**Hand-over after the stationery chain visit**

The customer sells to schools and offices. They want a compact effort-saving stapler for No. 10 staples: small enough for a pencil case, but able to bind a thick hand-out without hurting a child's thumb. Volume is 500,000 a year.

**What it must do**
- Bind 20 sheets of 80 g/m² paper with no more than 60 N from the thumb.
- Take No. 10 staples to JIS S 6036: crown 9.3 mm, legs 4.8 mm, wire 0.5 x 0.3 mm. A hundred make 50 mm of strip.
- Hold two full strips of 50, and carry a third as a spare.
- Set the staple up to 20 mm in from the paper's edge. The mouth should open at least 5 mm, so that a curled bundle slips in.
- Open for loading and stay open in the hand while the strips go in.
- Lock shut for carrying. A 50 N squeeze on the locked stapler must not spend a staple.
- Last 20,000 staplings, indoors, in sweaty hands.

**Size and mass**
- Locked: at most 90 x 30 x 55 mm.
- Ready to use: at most 65 mm high, for a small hand.
- Empty: at most 90 g.

**Cost**
The target is €1.20 to make, assembled, without staples. The buyer compares us with plain staplers, so there is little room above that.

**Who makes it**
We are an ordinary stationery hardware maker. We have stamping, moulding and assembly halls, and regular suppliers for die castings, turned and headed parts, wire forms, heat treatment, plating, painting, printing, fasteners and packaging. Any of them can take this volume.

The customer has no view on how it works inside. They will try it with a full bundle and their thumb, then throw it into a bag.

**Design reasoning**

Distances run forwards from the pivot named; heights are above the table unless stated.

**1. What 20 sheets ask of a thumb**
I take 90 N at the blade for piercing and clinching 20 sheets, an estimate to be tested. At 60 N the levers must multiply by at least 1.5, before friction and springs. The thumb's pad sits about 9 mm behind the nose.

**2. Two pivots instead of one**
- A plain lever on one rear pivot loses. The strip (50 mm), a pusher (7 mm) and half a pin put the blade at least 58.5 mm from the pivot. In 90 mm of length the thumb gets about 80 mm. That needs 90 x 58.5 / 80 = 66 N before friction.
- So the handle turns on its own pin, and the driver arm on a rear pin 8.5 mm behind it. A contact pin in the arm runs in slots in the handle's lever.
- At full stroke the contact pin is 9.35 mm from the handle pin and 17.8 mm from the rear pin, measured along the slot. With the thumb at 63 mm and the blade at 68.5 mm, the gain is 17.8 / 9.35 x 63 / 68.5 = 1.75. It is about 1.7 when the paper is first clamped.
- The price is travel: the handle turns 21.5°, about 23.5 mm at the thumb.
- A link would do the same work, but adds a piece and another pivot. The slot also lifts the arm for loading.

**3. A steel frame in a plastic shoe**
- The frame is 1 mm S235, pressed in one piece with the anvil. It weighs roughly 20 g. A zinc casting with 2 mm walls would weigh about 33 g and take the stapler to its 90 g limit.
- It is case-hardened for anvil wear and nickel-plated against sweat.
- An ABS base shell snaps on below and props the anvil with three ribs.

**4. Clamp first, then drive**
- The magazine's nose rests 8.1 mm above the anvil and swings down 6.76°.
- The lift spring under it gives 2.2 to 3.1 N, 22.5 mm from the rear pin. The leaf between arm and hold-down starts at about 6 N at the same distance (an estimate), so the magazine clamps before the blade moves in it.
- At rest the arm stands 5° above the magazine, and the blade 0.6 mm above the staple. The blade then travels 6 mm.

**5. One staple at a time**
- The exit slot is 0.65 mm: more than one 0.5 mm wire, less than two.
- The blade is 0.35 mm thick and its tip is sprung against the nose wall, so it clears the second staple by 0.15 mm.
- The track is 9.6 mm wide for the 9.3 mm crown, and 51.5 mm long with the pusher fully back.
- The feed spring pulls 0.034 N/mm x 51.5 mm + 0.2 N = 1.95 N on a full magazine, and about 0.3 N on the last staple.

**6. A top that stays open**
- The arm opens to 125°. Past the upright, the feed spring pulls the pusher back out of the way. Its line then passes the pivot, and the top stays open by its weight.
- Dimples on two spring fingers of the arm latch it to the magazine. The latch should open at 2 to 3 N on the handle's nose, to be tested.

**7. A lock that blocks both ways**
- A side button puts a nose through the arm's wall and a shelf under it. The nose stops the springs from opening the handle; the shelf stops a squeeze.
- At 50 N the shelf takes 50 x 63 x 1.83 / 32.9 = 175 N. On 0.8 x 5.5 mm of acetal that is 40 MPa.

**8. The arm and the lever**
- Both are C45, 0.8 mm, hardened and blackened.
- The arm's nominal bending stress reaches about 250 MPa at two sections: through the contact pin's holes, and about 9.2 mm ahead of the rear pin, where its two walls are 6.3 mm deep. The rear pin's reaction is 291 N, so the stress at the second is 291 x 9.2 / (1.6 x 6.3² / 6) = 253 MPa.
- The lever's thinnest place is the 1.24 mm of wall over each slot. Its nominal stress there is about 200 MPa at 60 N on the thumb; the notch and local bending add to that.

**9. Spare strip under a lid**
The handle's hollow back holds a 25.5 mm tray. A tinted polycarbonate cover swings on the ends of the handle pin, so it needs no hinge pin of its own.

**10. What €1.20 rules out**
There are no screws. One knurled pin joins shell, lever, cover and frame, and also stops the magazine's rise. The rear pin is a catalogue needle roller, shut in by the lever's walls.

**Making it at 500,000 a year**
- *Progressive dies:* frame; magazine (DC01, 0.6 mm, case-hardened); hold-down (DC01, 0.5 mm); arm; lever; blade (420 stainless, hardened); leaf spring. Each keeps one thickness, with reliefs where bends end.
- *Injection moulds:* ABS base and handle shells, polycarbonate cover, acetal pusher and button. They need draft, and openings under the hooks or side slides.
- *Cold heading:* two tubular rivets, contact pin, handle pin.
- *Coiling:* feed and lift springs.
- *Bought:* needle roller 3 x 15.8 mm; staple strips.

**Assembly**
1. Push the lock button into the frame, snap on the base shell and seat the lift spring.
2. Slide the pusher into the magazine and lower both between the frame's walls. Load a strip and hook the feed spring on the pusher.
3. Rivet blade and leaf under the arm, and pass the hold-down's tongue through the blade.
4. Lower this group, hook the spring on the hold-down and insert the rear pin.
5. Fit the lever, grease its slots and insert the contact pin.
6. Lower the handle shell and slide it forward until its claw hooks under the lever.
7. Add the spare strip and cover, then press the handle pin through everything.

**Check against the brief**

| Target | Verdict |
|---|---|
| 60 N thumb force | Not shown: 54 to 59 N with greased slots, but the 90 N behind it is a guess; to be measured, and the gain raised with a longer handle if it exceeds 60 N |
| Child's thumb unhurt | Not shown: pressure on the thumb and pinching under the skirt must be tried |
| No. 10 staples, 100 loaded | Met: 51.5 mm of track for 50 mm |
| Spare strip | Met: 25.5 mm tray for 25 mm |
| 20 mm reach | Met: 27 mm to the frame's wall, about 25 mm at the fillet at its foot |
| 5 mm mouth | Met: 7.5 mm at the tightest place |
| Stays open in the hand | Not shown: the arm leans 35° past the upright; its balance in a tilted hand is to be tested |
| Locked, 50 N squeeze | To be tested |
| 20,000 staplings | To be tested, once the anvil's tongue and the slots' grease are settled (below) |
| Sweaty hands | Open: arm and lever are only blackened, springs and rear pin bare; they need a sweat test, and plating if they rust |
| Locked size | Met: about 83 x 26 x 46 mm (limit 90 x 30 x 55) |
| Height ready to use | Met: 58 mm (limit 65) |
| Mass | Met: 78 g (limit 90) |
| €1.20 | Not costed; served by pressed and moulded pieces, no screws and the shared pin; needs piece prices and assembly times before release |

**Trade-offs I accept, and what stays open**
- The mouth is wider than 20 sheets need, and uses up handle travel. More leverage at the pins needs more travel still, and the handle's skirt would then meet the lock button. So the handle's nose overhangs the locked base by about 3 mm. Flush with the base, it would put the thumb at 60 mm, where the estimate is 57 to 62 N. At 63 mm it is 57 x 60 / 63 = 54 N to 62 x 60 / 63 = 59 N. The price is 3 mm of length, and 5% more load on the arm and the lock's shelf for the same push.
- Dry slots put the thumb force clearly over 60 N, so it has to be measured again after 20,000 staplings. I don't accept that miss: if the grease doesn't last, the contact pin needs a roller or the slots a dry-running lining.
- The anvil stands on a tongue. If the base is held well behind it and the shell carries nothing, the tongue sees 90 x 8.2 / (10.4 x 1² / 6) = 426 MPa. S235 yields at 235 MPa, so the shell's ribs must take at least 45% of the load, and more for fatigue. Their share must be worked out before release; if it falls short, the frame needs stronger steel or a wider tongue.
- A hard squeeze on the lock uses up most of the blade's small clearance over the staple. From about 80 N the acetal may dent.
- Forcing the handle past its open stop loads the frame's walls; that needs a test at 60 N.
- With a nearly full magazine the feed spring bows over the handle pin during the stroke.
- Wide open on a table, the stapler rolls onto its back. It is loaded in the hand.

design.py (build123d, millimetres) builds the pieces and their assembly, and ends with product, the parts list, where each made piece names the folder of its shop programs. Its other words: bodies: what moves as one, the first standing still; joins: how the copies of a body hold; joints: a tree, each at 0 in the pose drawn; after: joints that move first; holds_by: the pair that keeps a setting, or hand, or load; lifted: off the floor for this move; flexible: thin and springy; stops: copies that meet at the end of a range; loops: pins that close a linkage; followers: pushed along until they touch; springs: their two ends; order: each copy with the way it comes from, and how far; show: about six seconds of the product at work; set: formed after fitting; along: threaded on before the wire is fixed; prop: only held or worked on; bends: pressed aside as the other moves; limbs: a latch, tab or flap that bends as part of its piece; yearly: how many are made in a year; spec: the ratings, loads, sizes and flows of such a product. Part 1 of 2:

FILE: design.py
"""Compact effort-saving stapler for No. 10 staples."""
from functools import cache
from itertools import accumulate
from math import asin, atan2, cos, degrees, dist, hypot, radians, sin, tan

from build123d import *


# No. 10 staple, JIS S 6036
CROWN, LEG, WIRE = 9.3, 4.8, 0.3
STRIP = 23.5

# Pivots. The handle turns about x = 0; magazine, hold-down and arm are drawn about the rear pin.
PIN_D, PIN_HOLE, PIN_Z = 3, 3.1, 17
REAR_X, REAR_PIN, CONTACT_PIN = 8.5, (15.8, 0.15), (18.1, 0.15)  # pins: length, chamfer; the rear one is a DIN 5402-3 needle roller
CONTACT = (-16.8, 7.3)  # greased contact pin in the arm
ARM_TILT, HANDLE_TILT = 5, 25
ARM_OPEN = 125  # for loading: far enough for the feed spring to pull the pusher back
CLAMP = 6.76  # magazine's swing down to the anvil
DRAFT = 0.75

# Base frame. Outlines are corners (x, z, radius).
FRAME_T, FRAME_R, FRAME_HALF, FRAME_Z = 1, 0.8, 8, 1.8
FRAME_BEND = FRAME_Z + FRAME_T + FRAME_R
FRAME_WALL = [(-49.7, FRAME_BEND, 0), (-49.7, 5.3, 0.8), (-31.6, 5.3, 2.5), (-31.6, 21.6, 1), (-23, 24, 3), (-11, 19.8, 3),
              (0, 20.9, 3), (12.4, 20.9, 3.8), (12.4, 15.3, 3.8), (0.5, FRAME_BEND, 0)]
ANVIL_FRONT, ANVIL_RISE, RAMP_X, RAMP_ANGLE = -63, 2, -53.1, 45
RAMP_L = (ANVIL_RISE - (2 * FRAME_R + FRAME_T) * (1 - cos(radians(RAMP_ANGLE)))) / sin(radians(RAMP_ANGLE))
PAD_X = RAMP_X - (2 * FRAME_R + FRAME_T) * sin(radians(RAMP_ANGLE)) - RAMP_L * cos(radians(RAMP_ANGLE))
FRAME_RELIEF = 2  # notch where each wall's bend ends; fully round, as the anvil's tongue bends there at every stroke
FRAME_FLAT = FRAME_HALF - 1.5 * FRAME_T - FRAME_R
POCKET_X, POCKET_Y, POCKET = -58.9, 3.05, (2.4, 1.1, 1)  # curling grooves: length, width, depth
CURL_R = 0.75  # with the lead-in, it turns a leg inward from anywhere within the side play of the nose
RIB_X, RIB_Z, RIB = -29.6, 15.4, (8.3, 1, 0.6)
BOSS_D = 5.2  # centres the arm on the rear pin
FRAME_WINDOW = (-15, -10, 4.7)  # from, to, top
HOOK_XS, HOOK_WINDOW = (-28, -3.2), (3.6, 3.4)
LIFT_X, LIFT_HOLE = -14, 6.6

# Magazine
MAG_T, MAG_R, MAG_HALF, MAG_Z = 0.6, 0.3, 5.4, -4.1
MAG_BEND, MAG_FLOOR = MAG_Z + MAG_T + MAG_R, MAG_Z + MAG_T
NOSE_X, NOSE_TOP, EXIT_SLOT, FLAP_GAP = -68.6, 5.8, 0.65, 0.2
LIP_Z, LIP_L, LIP_HALF = NOSE_TOP - MAG_T - MAG_R, 0.6, 4.2  # the nose's lip leads the blade in
MAG_WALL = [(NOSE_X + EXIT_SLOT, MAG_BEND, 0), (NOSE_X + MAG_R, MAG_BEND, 0), (NOSE_X + MAG_R, NOSE_TOP, 0), (-67, NOSE_TOP, 0.4),
            (-65.9, 3.6, 0.6), (-39.5, 3.2, 0.6), (-38, 4.9, 0.6), (-13.9, 4.9, 0.5), (-13.2, 1.9, 0.4), (-11, 4.9, 0.5),
            (3.2, 4.9, 3.5), (3.2, MAG_BEND, 0)]  # its V notch leads the arm's dimple in
MAG_WINDOWS = [(-57.8, -0.3, 13.4, 2), (-44.7, -0.3, 7.1, 2)]  # centre, length, height
RAIL_XS, RAIL_Y, RAIL_ANGLE, RAIL_LENGTH, RAIL_RELIEF = (-64, -1.2), 3, 45, 2.2, 0.8
RISE_SLOT = (-REAR_X, 0.7, PIN_D + 1.4, PIN_D + 0.4)  # centre, height, width; the handle pin in it stops the magazine's rise
LATCH_SLOT = (-13.2, -0.75, 3.15, 2)  # centre, height, width; the arm's dimple rides in it

# Hold-down
HOLD_T, HOLD_R, HOLD_HALF = 0.5, 0.75, 4.65
HOLD_TOP = NOSE_TOP + HOLD_T
HOLD_BEND, HOLD_EDGE = HOLD_TOP - HOLD_T - HOLD_R, MAG_FLOOR + LEG + 0.2
HOLD_WALL = [(-67.6, HOLD_BEND, 0), (-67.6, HOLD_EDGE, 0.5), (-16, HOLD_EDGE, 1), (-14, 2.8, 1), (-5.5, 2.8, 1), (-3, -2.9, 2), (2.9, -2.9, 2.5), (2.9, 2.5, 2.5),
             (-5, 5.4, 5), (-19.2, 5.4, 0.3), (-19.2, HOLD_BEND - 0.3, 0), (-20, HOLD_BEND - 0.3, 0), (-20, HOLD_BEND, 0)]
TONGUE_X, TONGUE_W = -69.9, 3
TAB_X, TAB_W, TAB_END, TAB_HOLE = -65.6, 3, 2.3, 1
TAB_WINDOW = ((TAB_X - HOLD_R, TAB_X + 4.2), (-2.2, 2.2))
PIP_X, PIP = -22.6, (0.8, 0.6)  # the return spring bears on it: diameter, height

# Pusher and springs
TRACK = 51.5  # free length for 100 staples, with the pusher back against the handle pin
PUSHER_L, PUSHER_NOSE = -REAR_X - PIN_D / 2 - NOSE_X - TRACK, (0.55, 0.7)  # the chamfer lets the blade push it aside in an empty magazine
PUSHER_WALL, PUSHER_PLAY, PUSHER_DRAFT = 1.1, 0.1, 0.55
TAIL_L, TAIL_YS, TAIL_TS, RISER_X, FEED_Z = 19, (2.25, 3.5), (2.7, 0.9), 1.5, 3.65  # half widths inside and outside; depths at root and end
TAIL_ZS = (4.05, FEED_Z)  # centres at root and end; the root clears the handle pin, which rises 1 in the clamping magazine
DOVETAIL = (0.55, 1.3, 0.4)  # half widths of stem and foot, height of the foot
SHOE_L, SHOE_TOP = 17.5, -1.8  # runs under the rails and both pins, so that the spring's pull on the tail cannot cock the pusher
FEED_SPRING = dict(wire=0.3, outer=4.2, active_coils=40, free_length=14, initial_tension=0.2)  # free length between tab and bar; 0.3 N at the last staple, 2 N at 100
LIFT_SPRING = dict(wire=0.5, outer=8, active_coils=4, free_length=16)
PUSHER_X = NOSE_X + EXIT_SLOT + STRIP
PUSHER_BACK = NOSE_X + TRACK - PUSHER_X
FEED_LENGTH = PUSHER_X + TAIL_L - TAB_X - HOLD_T
LIFT_LENGTH = PIN_Z + MAG_Z - FRAME_Z - FRAME_T

# Driver arm, blade and return spring
ARM_T, ARM_R, ARM_HALF, ARM_TOP = 0.8, 1.2, 6.3, 9
ARM_BEND, ARM_ROOF = ARM_TOP - ARM_T - ARM_R, ARM_TOP - ARM_T
FINGER_XS, FINGER_ZS, FINGER_SLIT = (-25.8, -11.4), (-3, 0.4), (1.6, 1)  # spring finger in each wall; its slit is wider at the root; its dimple latches the top to the magazine
LATCH, DIMPLE = (LATCH_SLOT[0], sum(FINGER_ZS) / 2), (0.8, 0.6)  # diameter, height
RELIEF_XS, RELIEF_Z, RELIEF_R = (-35, -33), 6, 0.9  # round notch where the roof ends, over the wall's deepest part and well ahead of the slit
ARM_WALL = [(-68.2, ARM_BEND, 0), (-68.2, 2.2, 2), (-40.5, -0.2, 3), (-36.3, -4.2, 1.5), (-30, -4.4, 1.5), (-28, FINGER_ZS[0], 2),
            (FINGER_XS[1], FINGER_ZS[0], 1), (FINGER_XS[1], FINGER_ZS[1], 1), (FINGER_XS[0], FINGER_ZS[1], 0.45),
            (FINGER_XS[0], FINGER_ZS[1] + FINGER_SLIT[0], 1.1), (-10.6, FINGER_ZS[1] + FINGER_SLIT[1], 0.6), (-10, 3, 1.2), (-6.6, 3, 1.5), (-6.6, -1, 3), (-5, -3.3, 1),
            (3.3, -3.3, 3.2), (3.3, 2.1, 3.2), (-7, 8.8, 5), (-18.5, 11.4, 10), (RELIEF_XS[1], 10.5, 2),
            (RELIEF_XS[1], RELIEF_Z, RELIEF_R), (RELIEF_XS[0], RELIEF_Z, RELIEF_R), (RELIEF_XS[0], ARM_BEND, 0)]
ARM_WINDOW = (-46, -38.5, 6)  # from, to, bottom
RIVET_XS, RIVET_D, RIVET_BORE, RIVET_HOLE, RIVET_HEAD, RIVET_ROLL = (-61.2, -53.2), 3.6, 2.8, 3.7, 4.6, 5
BLADE_T, BLADE_R, BLADE_END, BLADE_W, BLADE_SHOULDER = 0.35, 0.6, -50, 9.2, 6
BLADE_X, BLADE_FREE = -(NOSE_X ** 2 - MAG_Z ** 2) ** 0.5, 1  # its tip is sprung against the nose wall by so many degrees, whatever the pivots' play
BLADE_WINDOW = (-0.16, 6.5, 3.4)  # bottom, top, width
LEAF_T, LEAF_R, LEAF_W, LEAF_XS, LEAF_FREE = 0.5, 2, 8.4, (-65.2, -49.3, -21), 5.5  # front, bend, tip; degrees of preload

# Lock button
LOCK_X, LOCK_Z, LOCK_TRAVEL, LOCK_PLAY = -24.4, 12.1, 1.5, 0.15
LOCK_STEPS = [(-13, 5.8), (-10.7, 5), (-9.9, 5.6)]  # from y, diameter
LOCK_FACE = -ARM_HALF - LOCK_TRAVEL
LOCK_DIMPLE = (3.4, 2.4, 4)  # length, height, depth
LOCK_NOSE = (1.3, 3, 0.8)  # underside over the axis, width, length
LOCK_RAMP = 0.25  # set-back of the nose's ramp: the arm cams out a button that was pushed too early
LOCK_ANGLE = -1  # the locked arm holds the magazine down, and the blade is still clear of the staples
LOCK_SHELF = -0.45  # top over the axis; it slides under the arm's wall and stops a squeeze before the blade meets a staple
KEEL_W, KEEL_ZS, KEEL_END = 4.4, (-5.2, -3.7), 9.6
FORK_ROOT, FORK_GAP, DETENT, BARB = -1.7, 1.4, (0.5, 0.4), 0.7  # detent: height, run; it clicks right through the far wall

# Pressing lever, drawn along the handle
LEVER_T, LEVER_R, LEVER_HALF, LEVER_TOP = 0.8, 1.2, 8.95, 10
LEVER_BEND = LEVER_TOP - LEVER_T - LEVER_R
WEB_END, WEB_RELIEF_Z, WEB_RELIEF_R = -22, LEVER_BEND - 0.5, 0.45  # the wall over the slot is in tension: its relief is rounded, and runs out on a long slope
LEVER_WALL = [(-56, LEVER_BEND, 0), (-56, 5, 2), (-22, -1, 5), (0, -9.8, 8), (9.8, -4, 8), (9.8, 9.6, 8.5), (-14, 9.6, 5), (-20, WEB_RELIEF_Z, 5),
              (WEB_END, WEB_RELIEF_Z, WEB_RELIEF_R), (WEB_END, LEVER_BEND, 0)]
CLAW_X, CLAW_W, CLAW_T, CLAW_TOE, CLAW_Z = -31.5, 6, 1.6, 1.5, LEVER_TOP - LEVER_T - 0.1  # the shell's claw hooks under the web; the handle pin keeps it there
CLAW_WINDOW = ((CLAW_X - 0.1, CLAW_X + CLAW_T + CLAW_TOE + 0.3), (-CLAW_W / 2 - 0.1, CLAW_W / 2 + 0.1))

# Handle shell and cover, drawn along the handle. The crown runs from the ridge (y = 0) down to the flank (y = HALF).
# The nose overhangs the base, so that the thumb presses 63 from the handle pin.
HALF, WALL, COVER_T, CHEEK_IN, CHEEK_OUT, HOOD_IN, GAP = 12.5, 1.7, 1.4, 9.3, 10.9, 10.8, 0.15
RIDGE = [(-69.5, -4), (-71.2, 1), (-72.4, 6.5), (-72.2, 10.5), (-69.5, 12.4), (-61, 14.3), (-47, 16.9), (-33, 18.8), (-14, 18.4), (-5, 17.1), (1, 15.1), (7, 12.6), (13, 8.7), (19, 2)]
FLANK = [(-65, -4), (-66.4, 1), (-67.6, 6.4), (-67.4, 8.6), (-65.8, 9.6), (-59, 10.4), (-46, 11.6), (-32.5, 12.8), (-14.5, 13.4), (-6, 13.2), (0.3, 12.6), (6.3, 11.2), (12.3, 7.8), (18.3, 1.2)]
EDGE = [(-75, 0.4), (-57, 0.4), (-46.5, 0.1), (-36, -0.6), (-26, -1.7), (-16.5, -5.3), (-10, -10.3), (-3.3, -13.7), (4.7, -12.9), (10.8, -7.5), (13.8, 0.5), (12.2, 7.4), (8.6, 12)]
CREASE = [(-75, 6.5), (-58, 6.7), (-44, 6.5), (-29, 5.4), (-20.5, 2.5), (-14.5, -3.6), (-9.3, -9.3), (-3, -12.6), (4.3, -11.9), (10, -7), (12.7, 0.4), (11.3, 6.9), (7.9, 11.3)]
CROWN_ANGLE, CHAMFER = 80, 0.7
COVER_FRONT = [(-41.7, 21), (-36, 11.7)]
COVER_CURVE = [(-32.5, 11), (-28.2, 10.8), (-22, 8.8), (-16.4, 5), (-11.6, -0.5)]
NAIL_LEDGE, LEDGE_OUT = [(-38, 10, 0), (-38, 12.9, 0), (-30, 12, 3), (-27, 10, 0)], 0.3
WING_R, WING_ANGLE, COVER_HOLE = 10, 35, 3.2
COVER_OPEN, COVER_END = 65, -1.5  # its roof ends on the barrel, and it swings back until its wings meet a step in the rim
CATCH_XS, CATCH_YS, CATCH_ZS, CATCH_BARB = (-34, -31), (9.5, 10.5), (2.4, 3.9, 10.7), 0.47  # cover's snap arms; z of tip, barb and root
CHEEK = [(-45, -16), (-45, 11.3), (0, 11.3), (12, 0), (12, -16)]
HOOD = [(-73, -8), (-73, 21), (-43.7, 21), (-36.7, 9.4), (-28.4, 9), (-28, -8)]  # cored room
HOOD_X, HOOD_R, HOOD_RIB = -69.3, 7, (-45, 3.5, 24, 0.95)  # rib: centre, y, length, width
DECK = (-9.1, LEVER_TOP, 11.3)  # rear end, underside, top
TRAY_X, TRAY_L, TRAY_ROOM, TRAY_IN, TRAY_T, TRAY_TOP = -10.3, 29.6, 25.5, 4.85, 1.1, 14.5  # room for a strip of 50
TRAY_NOTCH = [(-20.5, 15, 0), (-19.8, DECK[2], 1), (TRAY_X, DECK[2], 0), (TRAY_X, 15, 0)]  # open down to the deck, beside the neck slots
NECK_SLOT = ((-19.7, DECK[0] + 0.5), (5.2, 6.8))  # room for the arm's walls when the top is open
DECK_SLOT, NAIL_NOTCH, CHEEK_DISH = ((-34.5, -28.7), (8.9, HALF + 1)), 9.9, (12.6, 0.2)
BARREL_R, BARREL_EDGE, BACK_R, BACK_ANGLES = 13.9, 1, 12.6, (68, 108)  # the shell's round back: outside, its chamfer, inside, from and to
LABEL = (-53, 14.5, 9, 0.3)  # name recess: centre, length, width, depth
HANDLE_PIN = (24.6, 0.4)  # length, chamfer; the cover's wings turn on its ends
KNURL, PIN_SEAT = (1.6, 3), 2.97  # the knurl holds the pin in the far cheek

# Base shell: z, slope, front, half width, rear, half width at the rear
BASE_ROWS = [(0, 0, -64.6, 10.3, 1, 5), (0.8, 0, -65.5, 11.4, 2, 7.5), (2.4, 0, -65.9, 11.9, 2.6, 9.4), (4.4, 0.02, -65.3, 11.6, 2.3, 9.2), (5.4, 0.035, -64.4, 10.6, 1.6, 8.6)]
BASE_DIP = [(-19.5, 8), (-19.5, 6.2), (-15, 4), (-8, 3.4), (-4, 2.4), (5, 2.4), (5, 8)]
SCALLOP = (6.6, 4.7)  # diameter, bottom
ANVIL_RIBS, BASE_RIB, POST = (-6.2, 0, 6.2), 1.2, (6.2, 8)
HOOK_ARM, HOOK_BARB, HOOK_Z = 9, 0.55, FRAME_Z + FRAME_T + 0.1


def turned(point, angle):
    """A point (x, z) after its piece has swung nose-up by angle."""
    (x, z), a = point, radians(angle)
    return x * cos(a) + z * sin(a), z * cos(a) - x * sin(a)


def contact_at(arm_angle):
    x, z = turned(CONTACT, arm_angle)
    return x + REAR_X, z


SLOT_Z = turned(contact_at(ARM_TILT), -HANDLE_TILT)[1]


def slot_x(arm_angle):
    return -(hypot(*contact_at(arm_angle)) ** 2 - SLOT_Z ** 2) ** 0.5


def handle_angle(arm_angle):
    x, z = contact_at(arm_angle)
    return degrees(atan2(z, -x) - asin(SLOT_Z / hypot(x, z)))


HANDLE_OPEN, HANDLE_SHUT = handle_angle(ARM_OPEN) - HANDLE_TILT, HANDLE_TILT - handle_angle(-CLAMP)
LEVER_SLOT = (slot_x(ARM_OPEN) + 0.05, slot_x(-CLAMP) + 0.3)
HANDLE_DOWN = HANDLE_TILT - handle_angle(ARM_TILT - CLAMP)  # the magazine has just met the anvil
LOCK_SEAT = turned((LOCK_X - REAR_X, LOCK_Z + LOCK_NOSE[0] - PIN_Z), -LOCK_ANGLE)
LOCK_WINDOW = ((LOCK_SEAT[0] - 1.8, LOCK_SEAT[0] + 2), (LOCK_SEAT[1], LOCK_SEAT[1] + 2.5))  # its top stays off the nose's ramp: the shelf takes a squeeze
LEAF_Z, LEAF_SEAT = ARM_ROOF - BLADE_T - LEAF_T, turned((PIP_X + PIP[0] / 2, HOLD_TOP + PIP[1]), -ARM_TILT)
LEAF_ANGLE = degrees(atan2(LEAF_Z - LEAF_SEAT[1], LEAF_SEAT[0] - LEAF_XS[1] - 0.1))


def outline(corners):
    """Sketches a closed outline with rounded corners."""
    with BuildLine() as line:
        FilletPolyline([c[:2] for c in corners], radius=[c[2] for c in corners], close=True)
    return Face(line.wire())


def rounded_box(us, vs, radius=0.4):
    """The corners of a punched window."""
    return [(us[i], vs[j], radius) for i, j in ((0, 0), (1, 0), (1, 1), (0, 1))]


def strip_side(start, heading, t, moves):
    """Edge view of bent strip, left of its path: a move is a length, or (angle, radius of the path)."""
    with BuildLine() as path:
        at, way = Vector(start), Vector(1, 0).rotate(Axis.Z, heading)
        for move in moves:
            edge = JernArc(at, way, move[1], move[0]) if isinstance(move, tuple) else Line(at, at + way * move)
            at, way = edge @ 1, edge % 1
    return Face(path.wire().offset_2d(t, side=Side.LEFT, closed=True))


def channel(wall, half, t, r, web_z):
    """A web at web_z (its outer face) with two walls; the wall's first and last corners end the bend."""
    (x0, bend, _), (x1, _, _) = wall[0], wall[-1]
    with BuildPart() as part:
        with BuildSketch(Plane.YZ.offset(x0)):
            with Locations((0, 2 * bend - web_z)):
                RectangleRounded(2 * half, 4 * (t + r), t + r)
                RectangleRounded(2 * (half - t), 4 * r + 2 * t, r, mode=Mode.SUBTRACT)
            with Locations((0, (bend + web_z) / 2)):
                Rectangle(2 * half, t + r, mode=Mode.INTERSECT)
        extrude(amount=x1 - x0)
        for y in (half - t, -half):
            with BuildSketch(Plane.XZ.offset(y)):
                add(outline(wall))
            extrude(amount=t, dir=(0, -1, 0))
    return part.part


def block(xs, ys, zs):
    return Solid.make_box(xs[1] - xs[0], ys[1] - ys[0], zs[1] - zs[0], Plane((xs[0], ys[0], zs[0])))


def both(y0, y1):
    """A span across the stapler and its mirror image."""
    return (y0, y1), (-y1, -y0)


def across(face, half=30):
    """A side outline drawn right across the stapler."""
    return Solid.extrude(Plane.XZ.offset(half) * face, (0, 2 * half, 0))


def emboss(plane, length, width, height, t, radius=0):
    """A form with 45 degree walls on the face at plane: what it adds, and what it takes from behind."""
    with BuildPart() as form:
        with BuildSketch():
            SlotOverall(length + 2 * height, width + 2 * height) if length > width else Circle(width / 2 + height)
        extrude(amount=height, taper=45)
        if radius:
            fillet(form.edges().group_by(Axis.Z)[-1], radius)
    return plane * form.part, plane.offset(-t) * form.part

def make_base_frame():
    inner, floor_top = FRAME_HALF - FRAME_T, FRAME_Z + FRAME_T
    start, (x0, x1, top) = FRAME_WALL[0][0], FRAME_WINDOW
    with BuildPart() as frame:
        add(channel(FRAME_WALL, FRAME_HALF, FRAME_T, FRAME_R, FRAME_Z))
        anvil = strip_side((start, floor_top), 180, FRAME_T, [start - RAMP_X, (-RAMP_ANGLE, FRAME_R), RAMP_L, (RAMP_ANGLE, FRAME_R + FRAME_T), PAD_X - ANVIL_FRONT])
        add(across(anvil, FRAME_HALF))
        add([block((x0, x1), ys, (0, top)) for ys in both(FRAME_FLAT, FRAME_HALF)], mode=Mode.SUBTRACT)
        with BuildSketch():
            with Locations([(start - FRAME_RELIEF / 2, side * FRAME_HALF) for side in (-1, 1)]):
                SlotCenterToCenter(2 * (FRAME_T + FRAME_R), FRAME_RELIEF, rotation=90)
            with Locations([(x, 0) for x in HOOK_XS]):
                RectangleRounded(*HOOK_WINDOW, 0.5)
            with Locations((LIFT_X, 0)):
                Circle(LIFT_HOLE / 2)
        extrude(amount=top, mode=Mode.SUBTRACT)
        forms = [emboss(Plane((POCKET_X, y, FRAME_Z + ANVIL_RISE), (0, 1, 0), (0, 0, -1)), *POCKET, FRAME_T, CURL_R) for y in (-POCKET_Y, POCKET_Y)]
        for side in (-1, 1):
            forms.append(emboss(Plane((RIB_X, side * inner, RIB_Z), (0, 0, 1), (0, -side, 0)), *RIB, FRAME_T))
            forms.append(emboss(Plane((REAR_X, side * inner, PIN_Z), (0, 0, 1), (0, -side, 0)), BOSS_D, BOSS_D, RIB[2], FRAME_T))
        add([raised for raised, _ in forms])
        add([hollow for _, hollow in forms], mode=Mode.SUBTRACT)
        with BuildSketch(Plane.XZ):  # pin holes and the keel's slot
            with Locations((0, PIN_Z), (REAR_X, PIN_Z)):
                Circle(PIN_HOLE / 2)
            with Locations((LOCK_X, LOCK_Z + sum(KEEL_ZS) / 2)):
                Rectangle(KEEL_W + 2 * LOCK_PLAY, KEEL_ZS[1] - KEEL_ZS[0] + 2 * LOCK_PLAY)
        extrude(amount=FRAME_HALF, both=True, mode=Mode.SUBTRACT)
        with BuildSketch(Plane.XZ), Locations((LOCK_X, LOCK_Z)):  # keyhole in the near wall
            Circle(LOCK_STEPS[-1][1] / 2 + LOCK_PLAY)
            Rectangle(KEEL_W + 2 * LOCK_PLAY, -KEEL_ZS[1], align=(Align.CENTER, Align.MAX))
        extrude(amount=FRAME_HALF, mode=Mode.SUBTRACT)
    return frame.part

def make_magazine():
    inner = MAG_HALF - MAG_T
    with BuildPart() as magazine:
        add(channel(MAG_WALL, MAG_HALF, MAG_T, MAG_R, MAG_Z))
        with BuildSketch(Plane.XZ):
            for x, z, length, height in MAG_WINDOWS:
                with Locations((x, z)):
                    SlotOverall(length, height)
            Circle(PIN_HOLE / 2)
            for x, z, height, width in (RISE_SLOT, LATCH_SLOT):
                with Locations((x, z)):
                    SlotOverall(height, width, rotation=90)
        extrude(amount=MAG_HALF, both=True, mode=Mode.SUBTRACT)
        add(block((RAIL_XS[0] - RAIL_RELIEF, RAIL_XS[1] + RAIL_RELIEF), (-RAIL_Y - MAG_R, RAIL_Y + MAG_R), (MAG_Z, MAG_FLOOR)), mode=Mode.SUBTRACT)
        with BuildSketch(Plane.YZ.offset(RAIL_XS[0])):  # rails that hold the pusher down
            add(strip_side((-RAIL_Y - MAG_R, MAG_Z), 0, MAG_T, [MAG_R, (RAIL_ANGLE, MAG_R + MAG_T), RAIL_LENGTH]))
            mirror(about=Plane.YZ)
        extrude(amount=RAIL_XS[1] - RAIL_XS[0], dir=(1, 0, 0))
        with BuildSketch(Plane.XY.offset(MAG_BEND)):  # two flaps close the nose
            add(strip_side((NOSE_X + MAG_R, -inner), 180, MAG_T, [(-90, MAG_R), inner - MAG_R - FLAP_GAP / 2]))
            mirror(about=Plane.XZ)
        extrude(amount=LIP_Z - MAG_BEND, dir=(0, 0, 1))
        lip = across(strip_side((NOSE_X, LIP_Z), 90, MAG_T, [(90, MAG_R + MAG_T), LIP_L]), LIP_HALF)
        add(lip - block((NOSE_X - 5, 0), (-FLAP_GAP / 2, FLAP_GAP / 2), (0, 10)))
        add([block((NOSE_X - MAG_T, NOSE_X), ys, (MAG_Z, MAG_BEND)) for ys in both(FLAP_GAP / 2, inner - MAG_R)])
    return magazine.part


def make_hold_down():
    roof = HOLD_TOP - HOLD_T
    with BuildPart() as hold:
        add(channel(HOLD_WALL, HOLD_HALF, HOLD_T, HOLD_R, HOLD_TOP))
        add(block((TONGUE_X, HOLD_WALL[0][0]), (-TONGUE_W / 2, TONGUE_W / 2), (roof, HOLD_TOP)))
        add(block(*TAB_WINDOW, (roof, HOLD_TOP)), mode=Mode.SUBTRACT)
        add(across(strip_side((TAB_X - HOLD_R, roof), 0, HOLD_T, [(-90, HOLD_R), HOLD_BEND - TAB_END]), TAB_W / 2))
        with BuildSketch(Plane.YZ.offset(TAB_X)), Locations((0, FEED_Z)):  # for the feed spring's hook
            Circle(TAB_HOLE / 2)
        extrude(amount=HOLD_T, mode=Mode.SUBTRACT)
        raised, hollow = emboss(Plane((PIP_X, 0, HOLD_TOP)), PIP[0], *PIP, HOLD_T)
        add(raised)
        add(hollow, mode=Mode.SUBTRACT)
        Cylinder(PIN_HOLE / 2, 2 * HOLD_HALF, rotation=(90, 0, 0), mode=Mode.SUBTRACT)
    return hold.part


def make_driver_arm():
    flat, (x0, x1, bottom) = ARM_HALF - ARM_T - ARM_R, ARM_WINDOW
    with BuildPart() as arm:
        add(channel(ARM_WALL, ARM_HALF, ARM_T, ARM_R, ARM_TOP))
        add([block((x0, x1), ys, (bottom, ARM_TOP)) for ys in both(flat, ARM_HALF)], mode=Mode.SUBTRACT)
        with BuildSketch(Plane.XZ):
            with Locations((0, 0), CONTACT):
                Circle(PIN_HOLE / 2)
            add(outline(rounded_box(*LOCK_WINDOW)))
        extrude(amount=ARM_HALF, both=True, mode=Mode.SUBTRACT)
        for side in (-1, 1):
            raised, hollow = emboss(Plane((LATCH[0], side * (ARM_HALF - ARM_T), LATCH[1]), (1, 0, 0), (0, -side, 0)), DIMPLE[0], *DIMPLE, ARM_T)
            add(raised)
            add(hollow, mode=Mode.SUBTRACT)
        with Locations([(x, 0, ARM_TOP) for x in RIVET_XS]):
            CounterSinkHole(RIVET_HOLE / 2, RIVET_HEAD / 2, ARM_T, 90)
    return arm.part


def make_driver_blade():
    bottom, top, width = BLADE_WINDOW
    height = ARM_ROOF - BLADE_T - BLADE_R - MAG_Z
    with BuildPart() as blade:
        side = strip_side((BLADE_X + BLADE_T, MAG_Z), 90, BLADE_T, [height, (-90, BLADE_R), BLADE_END - BLADE_X - BLADE_T - BLADE_R])
        add(across(side, LEAF_W / 2))
        add(block((BLADE_X, BLADE_X + BLADE_T), (-BLADE_W / 2, BLADE_W / 2), (MAG_Z, BLADE_SHOULDER)))
        add(block((BLADE_X, BLADE_X + BLADE_T), (-width / 2, width / 2), (bottom, top)), mode=Mode.SUBTRACT)
        with Locations([(x, 0, ARM_ROOF) for x in RIVET_XS]):
            Hole(RIVET_HOLE / 2, BLADE_T)
    return blade.part


def make_return_spring():
    front, bend, tip = LEAF_XS
    with BuildPart() as leaf:
        add(across(strip_side((front, LEAF_Z), 0, LEAF_T, [bend - front, (-LEAF_ANGLE, LEAF_R), tip - bend]), LEAF_W / 2))
        with Locations([(x, 0, LEAF_Z + LEAF_T) for x in RIVET_XS]):
            Hole(RIVET_HOLE / 2, LEAF_T)
    return leaf.part


def rivet_profile(rolled=True):
    """Half section (r, z) of the tubular rivet, its head flush with z = 0."""
    r, bore, head, roll, wall = RIVET_D / 2, RIVET_BORE / 2, RIVET_HEAD / 2, RIVET_ROLL / 2, (RIVET_D - RIVET_BORE) / 2
    grip = ARM_T + BLADE_T + LEAF_T
    length = grip + wall * (roll ** 2 - bore ** 2) / (r ** 2 - bore ** 2)
    tail = [(r, -grip), (roll, -grip), (roll, -grip - wall), (bore, -grip - wall)] if rolled else [(r, -length), (bore, -length)]
    return [(bore + wall, 0), (head, 0), (r, r - head), *tail, (bore, -wall)]


def make_rivet(rolled=True):
    with BuildPart() as rivet:
        with BuildSketch(Plane.XZ):
            Polygon(rivet_profile(rolled), align=None)
        revolve(axis=Axis.Z)
    return rivet.part


def make_pusher():
    top, foot, half, (gap, tail), (stem, toe, sole) = MAG_FLOOR + LEG - PUSHER_PLAY, MAG_FLOOR + PUSHER_PLAY, CROWN / 2, TAIL_YS, DOVETAIL
    roof, leg, shoe = top - PUSHER_WALL, half - PUSHER_WALL, toe + PUSHER_PLAY
    rear = Plane.YZ.offset(PUSHER_L)
    with BuildPart() as pusher:
        with BuildSketch(rear):  # the staple's section, and a dovetail under the rails
            Polygon((0, top), (0, foot), (toe, foot), (toe, foot + sole), (stem, foot + sole + toe - stem), (stem, roof), (leg, roof), (leg, foot), (half, foot), (half, top), align=None)
            mirror(about=Plane.YZ)
        extrude(amount=-PUSHER_L, taper=PUSHER_DRAFT)
        add(side_view((0, top - PUSHER_NOSE[1]), (PUSHER_NOSE[0], top), (0, top)), mode=Mode.SUBTRACT)
        with BuildSketch(rear):  # shoe
            Polygon((0, SHOE_TOP), (0, foot), (shoe, foot), (shoe, foot + sole), (stem, foot + sole + shoe - stem), (stem, SHOE_TOP), align=None)
            mirror(about=Plane.YZ)
        extrude(amount=SHOE_L - PUSHER_L, taper=PUSHER_DRAFT)
        with BuildSketch(rear), Locations((0, top - 0.5)):  # risers
            Rectangle(2 * tail, TAIL_ZS[0] + TAIL_TS[0] / 2 - top + 0.5, align=(Align.CENTER, Align.MIN))
        extrude(amount=RISER_X - PUSHER_L, taper=PUSHER_DRAFT)
        for x, z, width, depth in zip((PUSHER_L, TAIL_L + PUSHER_WALL), TAIL_ZS, (2 * tail, 2 * tail - 0.3), TAIL_TS):  # the tail reaches over both pins; its bar carries the feed spring
            with BuildSketch(Plane.YZ.offset(x)), Locations((0, z)):
                Rectangle(width, depth)
        loft()
        with BuildSketch(Plane.YZ.offset(TAIL_L)), Locations((0, FEED_Z - FEED_SPRING["outer"] / 2)):
            Rectangle(2 * gap, 5, align=(Align.CENTER, Align.MIN))
        extrude(amount=-TAIL_L, taper=-PUSHER_DRAFT, mode=Mode.SUBTRACT)
    return pusher.part


def make_coil(spring, length):
    with BuildPart() as coil:
        with BuildSketch():
            Circle(spring["outer"] / 2)
            Circle(spring["outer"] / 2 - spring["wire"], mode=Mode.SUBTRACT)
        extrude(amount=length)
    return coil.part


def make_feed_spring():
    return make_coil(FEED_SPRING, FEED_LENGTH)


def make_lift_spring():
    return make_coil(LIFT_SPRING, LIFT_LENGTH)


def make_pressing_lever():
    with BuildPart() as lever:
        add(channel(LEVER_WALL, LEVER_HALF, LEVER_T, LEVER_R, LEVER_TOP))
        with BuildSketch(Plane.XZ):
            Circle(PIN_HOLE / 2)
            with Locations((sum(LEVER_SLOT) / 2, SLOT_Z)):
                SlotCenterToCenter(LEVER_SLOT[1] - LEVER_SLOT[0], PIN_HOLE)
        extrude(amount=LEVER_HALF, both=True, mode=Mode.SUBTRACT)
        add(block(*CLAW_WINDOW, (LEVER_BEND, LEVER_TOP)), mode=Mode.SUBTRACT)
    return lever.part


def chamfered_pin(length, end):
    with BuildPart() as pin:
        Cylinder(PIN_D / 2, length, align=(Align.CENTER, Align.CENTER, Align.MIN))
        chamfer(pin.edges().filter_by(GeomType.CIRCLE), end)
    return pin.part


def make_handle_pin():
    return chamfered_pin(*HANDLE_PIN)


def make_contact_pin():
    return chamfered_pin(*CONTACT_PIN)


def make_rear_pin():
    return chamfered_pin(*REAR_PIN)


def make_staple_strip():
    with BuildPart() as strip:
        with BuildSketch(Plane.YZ) as section:
            Rectangle(CROWN, LEG, align=(Align.CENTER, Align.MIN))
            fillet(section.vertices().group_by(Axis.Y)[-1], WIRE + 0.1)
            Rectangle(CROWN - 2 * WIRE, LEG - WIRE, align=(Align.CENTER, Align.MIN), mode=Mode.SUBTRACT)
        extrude(amount=STRIP)
    return strip.part


def make_lock_button():
    (bottom, top), (nose_z, nose_w, nose_l), (bump, run) = KEEL_ZS, LOCK_NOSE, DETENT
    (face, head), (groove, neck), (root, body) = LOCK_STEPS
    side, peak = KEEL_W / 2, FRAME_HALF - (FRAME_T + LOCK_TRAVEL) / 2
    with BuildPart() as button:
        with BuildSketch():
            add(outline([(0, face, 0), (head / 2, face, 0.5), (head / 2, groove, 0.2), (neck / 2, groove, 0), (neck / 2, root, 0), (body / 2, root, 0.2), (body / 2, LOCK_FACE, 0), (0, LOCK_FACE, 0)]))
        revolve(axis=Axis.Y)
        with BuildSketch(Plane.YZ):  # web down to the keel; pushed in, it stands on the frame's near wall; its foot shows under the head
            Polygon((root + 0.3, 0), (root + 0.3, bottom), (LOCK_FACE, bottom), (LOCK_FACE, 0), align=None)
        extrude(amount=side, both=True)
        with BuildSketch(Plane.XY.offset(bottom)):  # forked keel under the magazine; each tine has a detent and a barb
            Polygon((0, LOCK_FACE), (side, LOCK_FACE), (side, peak - run), (side + bump, peak), (side, peak + run), (side, FRAME_HALF), (side + BARB, FRAME_HALF),
                    (side + BARB, FRAME_HALF + 0.3), (side - 0.2, KEEL_END), (FORK_GAP / 2, KEEL_END), (FORK_GAP / 2, FORK_ROOT), (0, FORK_ROOT), align=None)
            mirror(about=Plane.YZ)
        extrude(amount=top - bottom, dir=(0, 0, 1))
        with BuildSketch(Plane.XZ.offset(-LOCK_FACE)):  # nose
            Circle(body / 2)
            with Locations((0, nose_z)):
                Rectangle(nose_w, body, align=(Align.CENTER, Align.MIN), mode=Mode.INTERSECT)
        extrude(amount=-nose_l)
        with BuildSketch(Plane.XZ.offset(-LOCK_FACE)):  # shelf
            Circle(body / 2)
            Rectangle(KEEL_W, -bottom, align=(Align.CENTER, Align.MAX))
            with Locations((0, LOCK_SHELF)):
                Rectangle(body, body, align=(Align.CENTER, Align.MIN), mode=Mode.SUBTRACT)
        extrude(amount=-nose_l)
        with Locations(Location((0, LOCK_FACE - LOCK_RAMP, body / 2), (-45, 0, 0))):
            Box(body, body, 1.5, align=(Align.CENTER, Align.CENTER, Align.MIN), mode=Mode.SUBTRACT)
        with BuildSketch(Plane.XZ.offset(-face)):
            SlotOverall(*LOCK_DIMPLE[:2])
        extrude(amount=-LOCK_DIMPLE[2], taper=2, mode=Mode.SUBTRACT)
    return button.part

def make_base_shell():
    pocket = FRAME_HALF + GAP
    with BuildPart() as shell:
        for z, slope, front, half, rear, tail in BASE_ROWS:
            corners = [(front, half, half - 7.8), (-20, half, 80), (rear, tail, 2.5)]
            with BuildSketch(Plane((-32, 0, z), (1, 0, slope), (-slope, 0, 1))), Locations((32, 0)):
                add(outline(corners + [(x, -y, r) for x, y, r in corners[::-1]]))
        loft()
        add(across(outline([(x, z, 2 * (0 < k < 5)) for k, (x, z) in enumerate(BASE_DIP)])), mode=Mode.SUBTRACT)
        with BuildSketch(Plane.XY.offset(FRAME_Z)), Locations((ANVIL_FRONT - GAP, 0)):
            Rectangle(FRAME_WALL[-1][0] - ANVIL_FRONT + 2 * GAP, 2 * pocket, align=(Align.MIN, Align.CENTER))
        extrude(amount=6, taper=-1, mode=Mode.SUBTRACT)
        with Locations((LOCK_X, 0, SCALLOP[1] + SCALLOP[0] / 2)):
            Cylinder(SCALLOP[0] / 2, 30, rotation=(90, 0, 0), mode=Mode.SUBTRACT)
        add([block((ANVIL_FRONT - 0.5, PAD_X), (y - BASE_RIB / 2, y + BASE_RIB / 2), (FRAME_Z, FRAME_Z + ANVIL_RISE)) for y in ANVIL_RIBS])
        with BuildSketch(Plane.XY.offset(FRAME_Z)), Locations((LIFT_X, 0)):  # lift spring's post
            Circle(POST[0] / 2)
            Circle(POST[0] / 2 - BASE_RIB, mode=Mode.SUBTRACT)
        extrude(amount=POST[1] - FRAME_Z, taper=1)
        edge, top = HOOK_WINDOW[1] / 2 - 0.1, HOOK_Z
        for x in HOOK_XS:  # split snap hooks on arms cut free in the floor
            add(block((x + 1.5 - HOOK_ARM, x + 2.5), (-edge - 1, edge + 1), (0, FRAME_Z)), mode=Mode.SUBTRACT)
            add([block((x + 1.5 - HOOK_ARM, x + 1.5), ys, (0, FRAME_Z)) for ys in both(edge - 1, edge)])
            with BuildSketch(Plane.YZ.offset(x)):
                Polygon((edge - 1, FRAME_Z), (edge, FRAME_Z), (edge, top), (edge + HOOK_BARB, top), (edge + HOOK_BARB, top + 0.4), (edge - 0.2, top + 1.6), (edge - 1, top + 1.6), align=None)
                mirror(about=Plane.YZ)
            extrude(amount=1.3, both=True)
    return shell.part


def side_face(points, guide, half, corners):
    """A spline spaced like guide, closed through corners, on the drafted plane that lies at y = half on z = 0."""
    at = [Vector(x, half * (1 - z * tan(radians(DRAFT)) / HALF), z) for x, z in (*points, *corners)]
    steps = [0, *accumulate(dist(a, b) ** 0.75 for a, b in zip(guide, guide[1:]))]
    ends = at[len(points) - 1:] + at[:1]
    return Wire([Edge.make_spline(at[:len(points)], parameters=steps), *(Edge.make_line(a, b) for a, b in zip(ends, ends[1:]))])


def inward(points, amount, guide=None):
    """The points of a curve, moved to its right (or to the right of a guide curve)."""
    guide = [Vector(p) for p in guide or points]
    ways = [(b - a).normalized() * amount for a, b in zip(guide[:1] + guide, guide[1:] + guide[-1:])]
    return [(x + way.Y, z - way.X) for (x, z), way in zip(points, ways)]


@cache
def hull(inset=0.0):
    """The handle's crowned outer form, lofted from flank to flank."""
    rows, last = [], radians(CROWN_ANGLE)
    for t in (last * step / 5 for step in range(-5, 6)):
        drop = (1 - cos(t)) / (1 - cos(last))
        drop *= 0.6 + 0.4 * drop
        points = [(x + (u - x) * drop, z + (v - z) * drop) for (x, z), (u, v) in zip(RIDGE, FLANK)]
        rows.append(side_face(inward(points, inset, RIDGE), RIDGE, (HALF - inset) * sin(t) / sin(last), [(20 - inset, -17 - inset), (-55, -17 - inset)]))
    return Solid.make_loft(rows)


def slab(half):
    """All that lies between two drafted side planes."""
    lean = 25 * tan(radians(DRAFT))
    return Solid.extrude(Face(Wire.make_polygon([(-80, s * (half - k * lean), 25 * k) for s, k in ((1, 1), (-1, 1), (-1, -1), (1, -1))])), (105, 0, 0))


def side_view(*points):
    """A plain polygon in the side view, drawn right across."""
    return across(Face(Wire.make_polygon(points)))

@cache
def cover_side(gap=0.0, swing=0.0):
    """Side outline of the smoked cover; with a gap and a swing, of its recess."""
    front, wing = inward(COVER_FRONT, gap), WING_R + gap
    corner = turned((wing, 20), swing - HANDLE_TILT)
    with BuildSketch() as side:
        with BuildLine():
            curve = Spline(front[-1], *inward(COVER_CURVE, gap), turned((-wing, 0), -WING_ANGLE), tangents=((1, -0.3), turned((0, -1), -WING_ANGLE)))
            arc = CenterArc((0, 0), wing, 180 + WING_ANGLE, 180 + HANDLE_TILT - WING_ANGLE - swing)
            Polyline(arc @ 1, corner, (corner[0], 25), *front)
        make_face()
    return across(side.face())


def barrel(gap=0.0):
    """The upper half of the shell's round back; with a gap, the room that the cover leaves for it."""
    r = BARREL_R + gap
    with BuildPart() as back:
        with BuildSketch(Plane.XY.rotated((0, 10, 0))):
            Polygon((0, 0), (r, 0), (r, CHEEK_IN), (r - BARREL_EDGE, CHEEK_OUT + gap), (0, CHEEK_OUT + gap), align=None)
            mirror(about=Plane.XZ)
        revolve(axis=Axis((0, 0, 0), (0, -1, 0)), revolution_arc=145)
        add(slab(CHEEK_OUT + gap), mode=Mode.INTERSECT)
    return back.part


def make_handle_shell():
    top = [(2, 25), (-75, 25)]
    skirt = Solid.make_loft([side_face(p, EDGE, y, top) for p, y in ((CREASE, -HALF - 0.05), (EDGE, CHAMFER - HALF), (EDGE, HALF - CHAMFER), (CREASE, HALF + 0.05))], ruled=True)
    deck_x, under, deck = DECK
    with BuildPart() as hood:  # room in the nose, less two ribs that bear on the lever
        with BuildSketch(Plane.XY.offset(-8)), Locations((HOOD_X, 0)):
            RectangleRounded(-HOOD_X, 2 * HOOD_IN, HOOD_R, align=(Align.MIN, Align.CENTER))
        extrude(amount=28, taper=DRAFT)
        add(hull(WALL), mode=Mode.INTERSECT)
        add(side_view(*HOOD) + [block(DECK_SLOT[0], ys, (0, deck + 1)) for ys in both(*DECK_SLOT[1])], mode=Mode.INTERSECT)
        with BuildSketch(Plane.XY.offset(under)), Locations([(HOOD_RIB[0], side * HOOD_RIB[1]) for side in (-1, 1)]):
            Rectangle(*HOOD_RIB[2:])
        extrude(amount=10, taper=-0.5, mode=Mode.SUBTRACT)
    with BuildPart() as room:  # room between the cheeks, open behind the deck
        with BuildSketch(Plane.XZ):
            rear, front = [turned((20, 0), -angle) for angle in BACK_ANGLES]
            Polygon((-40, -20), (20, -20), (20, 0), rear, (0, 0), front, (deck_x, front[1]), (deck_x, under), (-40, under), align=None)
            Circle(BACK_R)
        extrude(amount=HALF, both=True)
        add(slab(CHEEK_IN), mode=Mode.INTERSECT)
    x, length, width, depth = LABEL
    with BuildPart() as label:
        with BuildSketch(Plane.XY.offset(deck)), Locations((x, 0)):
            RectangleRounded(length, width, 2)
        extrude(amount=10)
        add(hull().translate((0, 0, -depth)), mode=Mode.SUBTRACT)
    with BuildPart() as shell:
        add(hull())
        add(cover_side(GAP, COVER_OPEN - 1) - (side_view(*CHEEK) & slab(CHEEK_OUT)), mode=Mode.SUBTRACT)
        add(barrel())
        add(skirt, mode=Mode.INTERSECT)
        with BuildSketch(Plane.XY.offset(deck)), Locations((deck_x, 0)):  # tray for spare staples
            Rectangle(TRAY_L, 2 * (TRAY_IN + TRAY_T), align=(Align.MAX, Align.CENTER))
            with Locations((TRAY_X - deck_x + 0.1, 0)):
                Rectangle(TRAY_L, 2 * TRAY_IN, align=(Align.MAX, Align.CENTER), mode=Mode.SUBTRACT)
        extrude(amount=TRAY_TOP - deck, taper=1)
        add([hood.part, room.part, label.part], mode=Mode.SUBTRACT)
        add(block((TRAY_X - TRAY_ROOM, TRAY_X - 1), (-TRAY_IN + 0.1, TRAY_IN - 0.1), (deck, TRAY_TOP)), mode=Mode.SUBTRACT)
        add([block(xs, ys, (z, TRAY_TOP)) for (xs, span), z in ((DECK_SLOT, NAIL_NOTCH), (NECK_SLOT, under)) for ys in both(*span)], mode=Mode.SUBTRACT)
        pocket = block((CATCH_XS[0] - 0.5, CATCH_XS[1] + 1), (-HALF, HALF), (-8, CATCH_ZS[1] + 0.3))  # the cover's barbs snap under its edge
        add(pocket & slab(CATCH_YS[1] + CATCH_BARB + 0.1), mode=Mode.SUBTRACT)
        add(across(outline(TRAY_NOTCH), TRAY_IN + TRAY_T + 0.1), mode=Mode.SUBTRACT)
        for side in (-1, 1):
            with BuildSketch(Plane.XZ.offset(side * HALF)):
                Circle(CHEEK_DISH[0] / 2)
            extrude(amount=-side * (HALF - CHEEK_OUT + CHEEK_DISH[1]), mode=Mode.SUBTRACT)
        Cylinder(PIN_SEAT / 2, 2 * HALF, rotation=(90, 0, 0), mode=Mode.SUBTRACT)
        toe, web = CLAW_X - CLAW_TOE, CLAW_Z
        add(block((toe - 0.3, CLAW_X), (-CLAW_W / 2 - 0.3, CLAW_W / 2 + 0.3), (under, deck)), mode=Mode.SUBTRACT)
        claw = [(CLAW_X, under), (CLAW_X, web), (toe + 0.4, web), (toe, web - 0.3), (toe, web - 1.3), (CLAW_X + CLAW_T, web - 1.3), (CLAW_X + CLAW_T, under)]
        add(across(Face(Wire.make_polygon(claw)), CLAW_W / 2))
    return shell.part


def make_smoked_cover():
    (inner, outer), (tip, barb, root) = CATCH_YS, CATCH_ZS
    with BuildPart() as cover:
        add(hull())
        add(across(outline(NAIL_LEDGE), HALF + LEDGE_OUT))
        add(cover_side(), mode=Mode.INTERSECT)
        add(hull(COVER_T), mode=Mode.SUBTRACT)
        add(barrel(GAP), mode=Mode.SUBTRACT)
        add(block((COVER_END, 20), (-HALF, HALF), (0, 20)) & slab(CHEEK_OUT + GAP), mode=Mode.SUBTRACT)
        Cylinder(COVER_HOLE / 2, 2 * HALF + 1, rotation=(90, 0, 0), mode=Mode.SUBTRACT)
        with BuildSketch(Plane.YZ.offset(CATCH_XS[0])):  # snap arms
            Polygon((inner - 0.1, 15.3), (inner + 0.1, tip), (outer - 0.2, tip), (outer + CATCH_BARB, barb - 0.2), (outer + CATCH_BARB, barb), (outer, barb + 0.35),
                    (outer, root), (outer + 1, root), (outer + 1, 13), align=None)
            mirror(about=Plane.YZ)
        extrude(amount=CATCH_XS[1] - CATCH_XS[0], dir=(1, 0, 0))
    return cover.part


REAR = (REAR_X, 0, PIN_Z)
AT_REAR, AT_ARM, AT_HANDLE = Location(REAR), Location(REAR, (0, ARM_TILT, 0)), Location((0, 0, PIN_Z), (0, HANDLE_TILT, 0))
ALONG_Y = (90, 0, 0)

if __name__ == "__main__":
    rivet, strip = make_rivet(), make_staple_strip()
    assembly = Compound(children=[
        Location((0, 0, 0)) * make_base_frame(),  # Base frame-1
        Location((0, 0, 0)) * make_base_shell(),  # Base shell-1
        Location((LOCK_X, 0, LOCK_Z)) * make_lock_button(),  # Lock button-1
        Location((LIFT_X, 0, FRAME_Z + FRAME_T)) * make_lift_spring(),  # Lift spring-1
        AT_REAR * make_magazine(),  # Magazine-1
        AT_REAR * Location((PUSHER_X, 0, 0)) * make_pusher(),  # Pusher-1
        AT_REAR * Location((TAB_X + HOLD_T, 0, FEED_Z), (0, 90, 0)) * make_feed_spring(),  # Feed spring-1
        AT_REAR * make_hold_down(),  # Hold-down-1
        AT_ARM * make_driver_arm(),  # Driver arm-1
        AT_ARM * make_driver_blade(),  # Driver blade-1
        AT_ARM * make_return_spring(),  # Return spring-1
        *[AT_ARM * Location((x, 0, ARM_TOP)) * rivet for x in RIVET_XS],  # Rivet
        Location((REAR_X, REAR_PIN[0] / 2, PIN_Z), ALONG_Y) * make_rear_pin(),  # Rear pin-1
        AT_ARM * Location((CONTACT[0], CONTACT_PIN[0] / 2, CONTACT[1]), ALONG_Y) * make_contact_pin(),  # Contact pin-1
        AT_HANDLE * make_pressing_lever(),  # Pressing lever-1
        AT_HANDLE * make_handle_shell(),  # Handle shell-1
        AT_HANDLE * Location((0, HANDLE_PIN[0] / 2, 0), ALONG_Y) * make_handle_pin(),  # Handle pin-1
        AT_HANDLE * make_smoked_cover(),  # Smoked cover-1
        AT_REAR * Location((NOSE_X + EXIT_SLOT, 0, MAG_FLOOR)) * strip,  # Staple strip-1
        AT_HANDLE * Location((TRAY_X - STRIP, 0, DECK[2])) * strip,  # Staple strip-2
    ])


def placed(at, *point):
    return tuple((at * Location(point)).position)


UP, HINGE = (0, 0, 1), (0, -1, 0)
ARM_UP, HANDLE_UP, HANDLE_BACK = [Vector(sin(radians(a)), 0, cos(radians(a))) for a in (ARM_TILT, HANDLE_TILT, HANDLE_TILT + 90)]
STAPLING = 90  # newtons at the blade, for 20 sheets
IVORY = "#d9d4bc plastic"
FINGERS, TINES, CATCHES = {"near finger": -1, "far finger": 1}, {"front tine": -1, "rear tine": 1}, {"near catch": -1, "far catch": 1}
product = {
    "name": "Compact effort-saving stapler",
    "yearly": 500000,
    "pieces": {
        "Base frame": {"folder": "base_frame", "material": "mild steel S235", "finish": "nickel"},
        "Base shell": {"folder": "base_shell", "material": "ABS", "finish": IVORY},
        "Lock button": {"folder": "lock_button", "material": "acetal (POM)", "finish": "#e8861c plastic"},
        "Lift spring": {"folder": "lift_spring", "material": "spring steel", "finish": "steel"},
        "Magazine": {"folder": "magazine", "material": "steel DC01", "finish": "nickel"},
        "Pusher": {"folder": "pusher", "material": "acetal (POM)", "finish": "#c9a032 plastic"},
        "Feed spring": {"folder": "feed_spring", "material": "spring steel", "finish": "steel"},
        "Hold-down": {"folder": "hold_down", "material": "steel DC01", "finish": "nickel"},
        "Driver arm": {"folder": "driver_arm", "material": "steel C45", "finish": "blackened steel"},
        "Driver blade": {"folder": "driver_blade", "material": "stainless steel 420", "finish": "stainless steel"},
        "Return spring": {"folder": "return_spring", "material": "spring steel", "finish": "steel", "flexible": True},
        "Rivet": {"folder": "rivet", "material": "cold-heading steel C10C", "finish": "blackened steel", "set": True},
        "Rear pin": {"bought": "needle roller DIN 5402-3, 3 x 15.8, hardened", "material": "bearing steel 100Cr6", "finish": "steel"},
        "Contact pin": {"folder": "contact_pin", "material": "case-hardening steel 16MnCr5", "finish": "blackened steel"},
        "Pressing lever": {"folder": "pressing_lever", "material": "steel C45", "finish": "blackened steel"},
        "Handle shell": {"folder": "handle_shell", "material": "ABS", "finish": IVORY},
        "Handle pin": {"folder": "handle_pin", "material": "bolt steel 23MnB4", "finish": "nickel"},
        "Smoked cover": {"folder": "smoked_cover", "material": "PC", "finish": "#2e2822 clear"},
        "Staple strip": {"bought": "No. 10 staples, strip of 47", "material": "mild steel S235", "finish": "zinc steel", "prop": True},  # glued, galvanised wire
    },
    "bodies": {
        "frame": ["Base frame-1", "Base shell-1", "Lift spring-1", "Rear pin-1"],
        "handle": ["Pressing lever-1", "Handle shell-1", "Handle pin-1", "Staple strip-2"],
        "cover": ["Smoked cover-1"],
        "arm": ["Driver arm-1", "Driver blade-1", "Return spring-1", "Rivet-1", "Rivet-2", "Contact pin-1"],
        "hold-down": ["Hold-down-1", "Feed spring-1"],
        "magazine": ["Magazine-1", "Staple strip-1"],  # the strip lies loose and advances one staple a stroke
        "pusher": ["Pusher-1"],
        "button": ["Lock button-1"],
    },
    "joins": [
        ["Base shell-1", "Base frame-1", "snap"],
        *[[rivet, piece, "stake"] for rivet in ("Rivet-1", "Rivet-2") for piece in ("Driver arm-1", "Driver blade-1", "Return spring-1")],
        ["Handle pin-1", "Handle shell-1", "press"],
    ],
    "joints": [
        {"name": "handle", "type": "hinge", "on": "frame", "moves": "handle", "at": (0, 0, PIN_Z), "axis": HINGE, "range": [-HANDLE_OPEN, HANDLE_SHUT],
         "lifted": True},  # a palm stapler: it is squeezed and loaded in the hand
        {"name": "arm", "type": "hinge", "on": "frame", "moves": "arm", "at": REAR, "axis": HINGE},  # the handle drives it through ARM_OPEN + CLAMP degrees
        {"name": "hold-down", "type": "hinge", "on": "arm", "moves": "hold-down", "at": REAR, "axis": HINGE, "range": [-ARM_TILT, 0]},
        {"name": "magazine", "type": "hinge", "on": "frame", "moves": "magazine", "at": REAR, "axis": HINGE, "range": [0, CLAMP]},
        # Past the upright the feed spring pulls backward: it draws the pusher to its stop, and then passes the pivot, so that the top stays open.
        {"name": "pusher", "type": "slide", "on": "magazine", "moves": "pusher", "at": (REAR_X + PUSHER_X, 0, PIN_Z), "axis": (1, 0, 0),
         "range": [0, PUSHER_BACK]},
        # It locks as soon as the magazine is down, before the blade meets a staple: nose and shelf block the arm both ways. Its detents hold it in and out.
        {"name": "lock", "type": "slide", "on": "frame", "moves": "button", "at": (LOCK_X, 0, LOCK_Z), "axis": (0, 1, 0), "range": [0, LOCK_TRAVEL],
         "holds_by": ["Lock button-1", "Base frame-1"], "after": {"handle": HANDLE_DOWN}},
        {"name": "cover", "type": "hinge", "on": "handle", "moves": "cover", "at": (0, 0, PIN_Z), "axis": HINGE, "range": [-COVER_OPEN, 0],
         "holds_by": ["Smoked cover-1", "Handle shell-1"]},
    ],
    "loops": [{"type": "slot", "between": ["handle", "arm"], "at": (contact_at(ARM_TILT)[0], 0, contact_at(ARM_TILT)[1] + PIN_Z), "axis": HINGE,
               "along": (cos(radians(HANDLE_TILT)), 0, -sin(radians(HANDLE_TILT)))}],
    "followers": [
        {"joint": "magazine", "between": ["Magazine-1", "Hold-down-1"], "toward": -1},
        {"joint": "hold-down", "between": ["Hold-down-1", "Magazine-1"], "toward": 1},
        *[{"joint": name, "between": [name, piece], "toward": -1} for names, piece in
          ((FINGERS, "Magazine-1"), (TINES, "Base frame-1"), (CATCHES, "Handle shell-1")) for name in names],
    ],
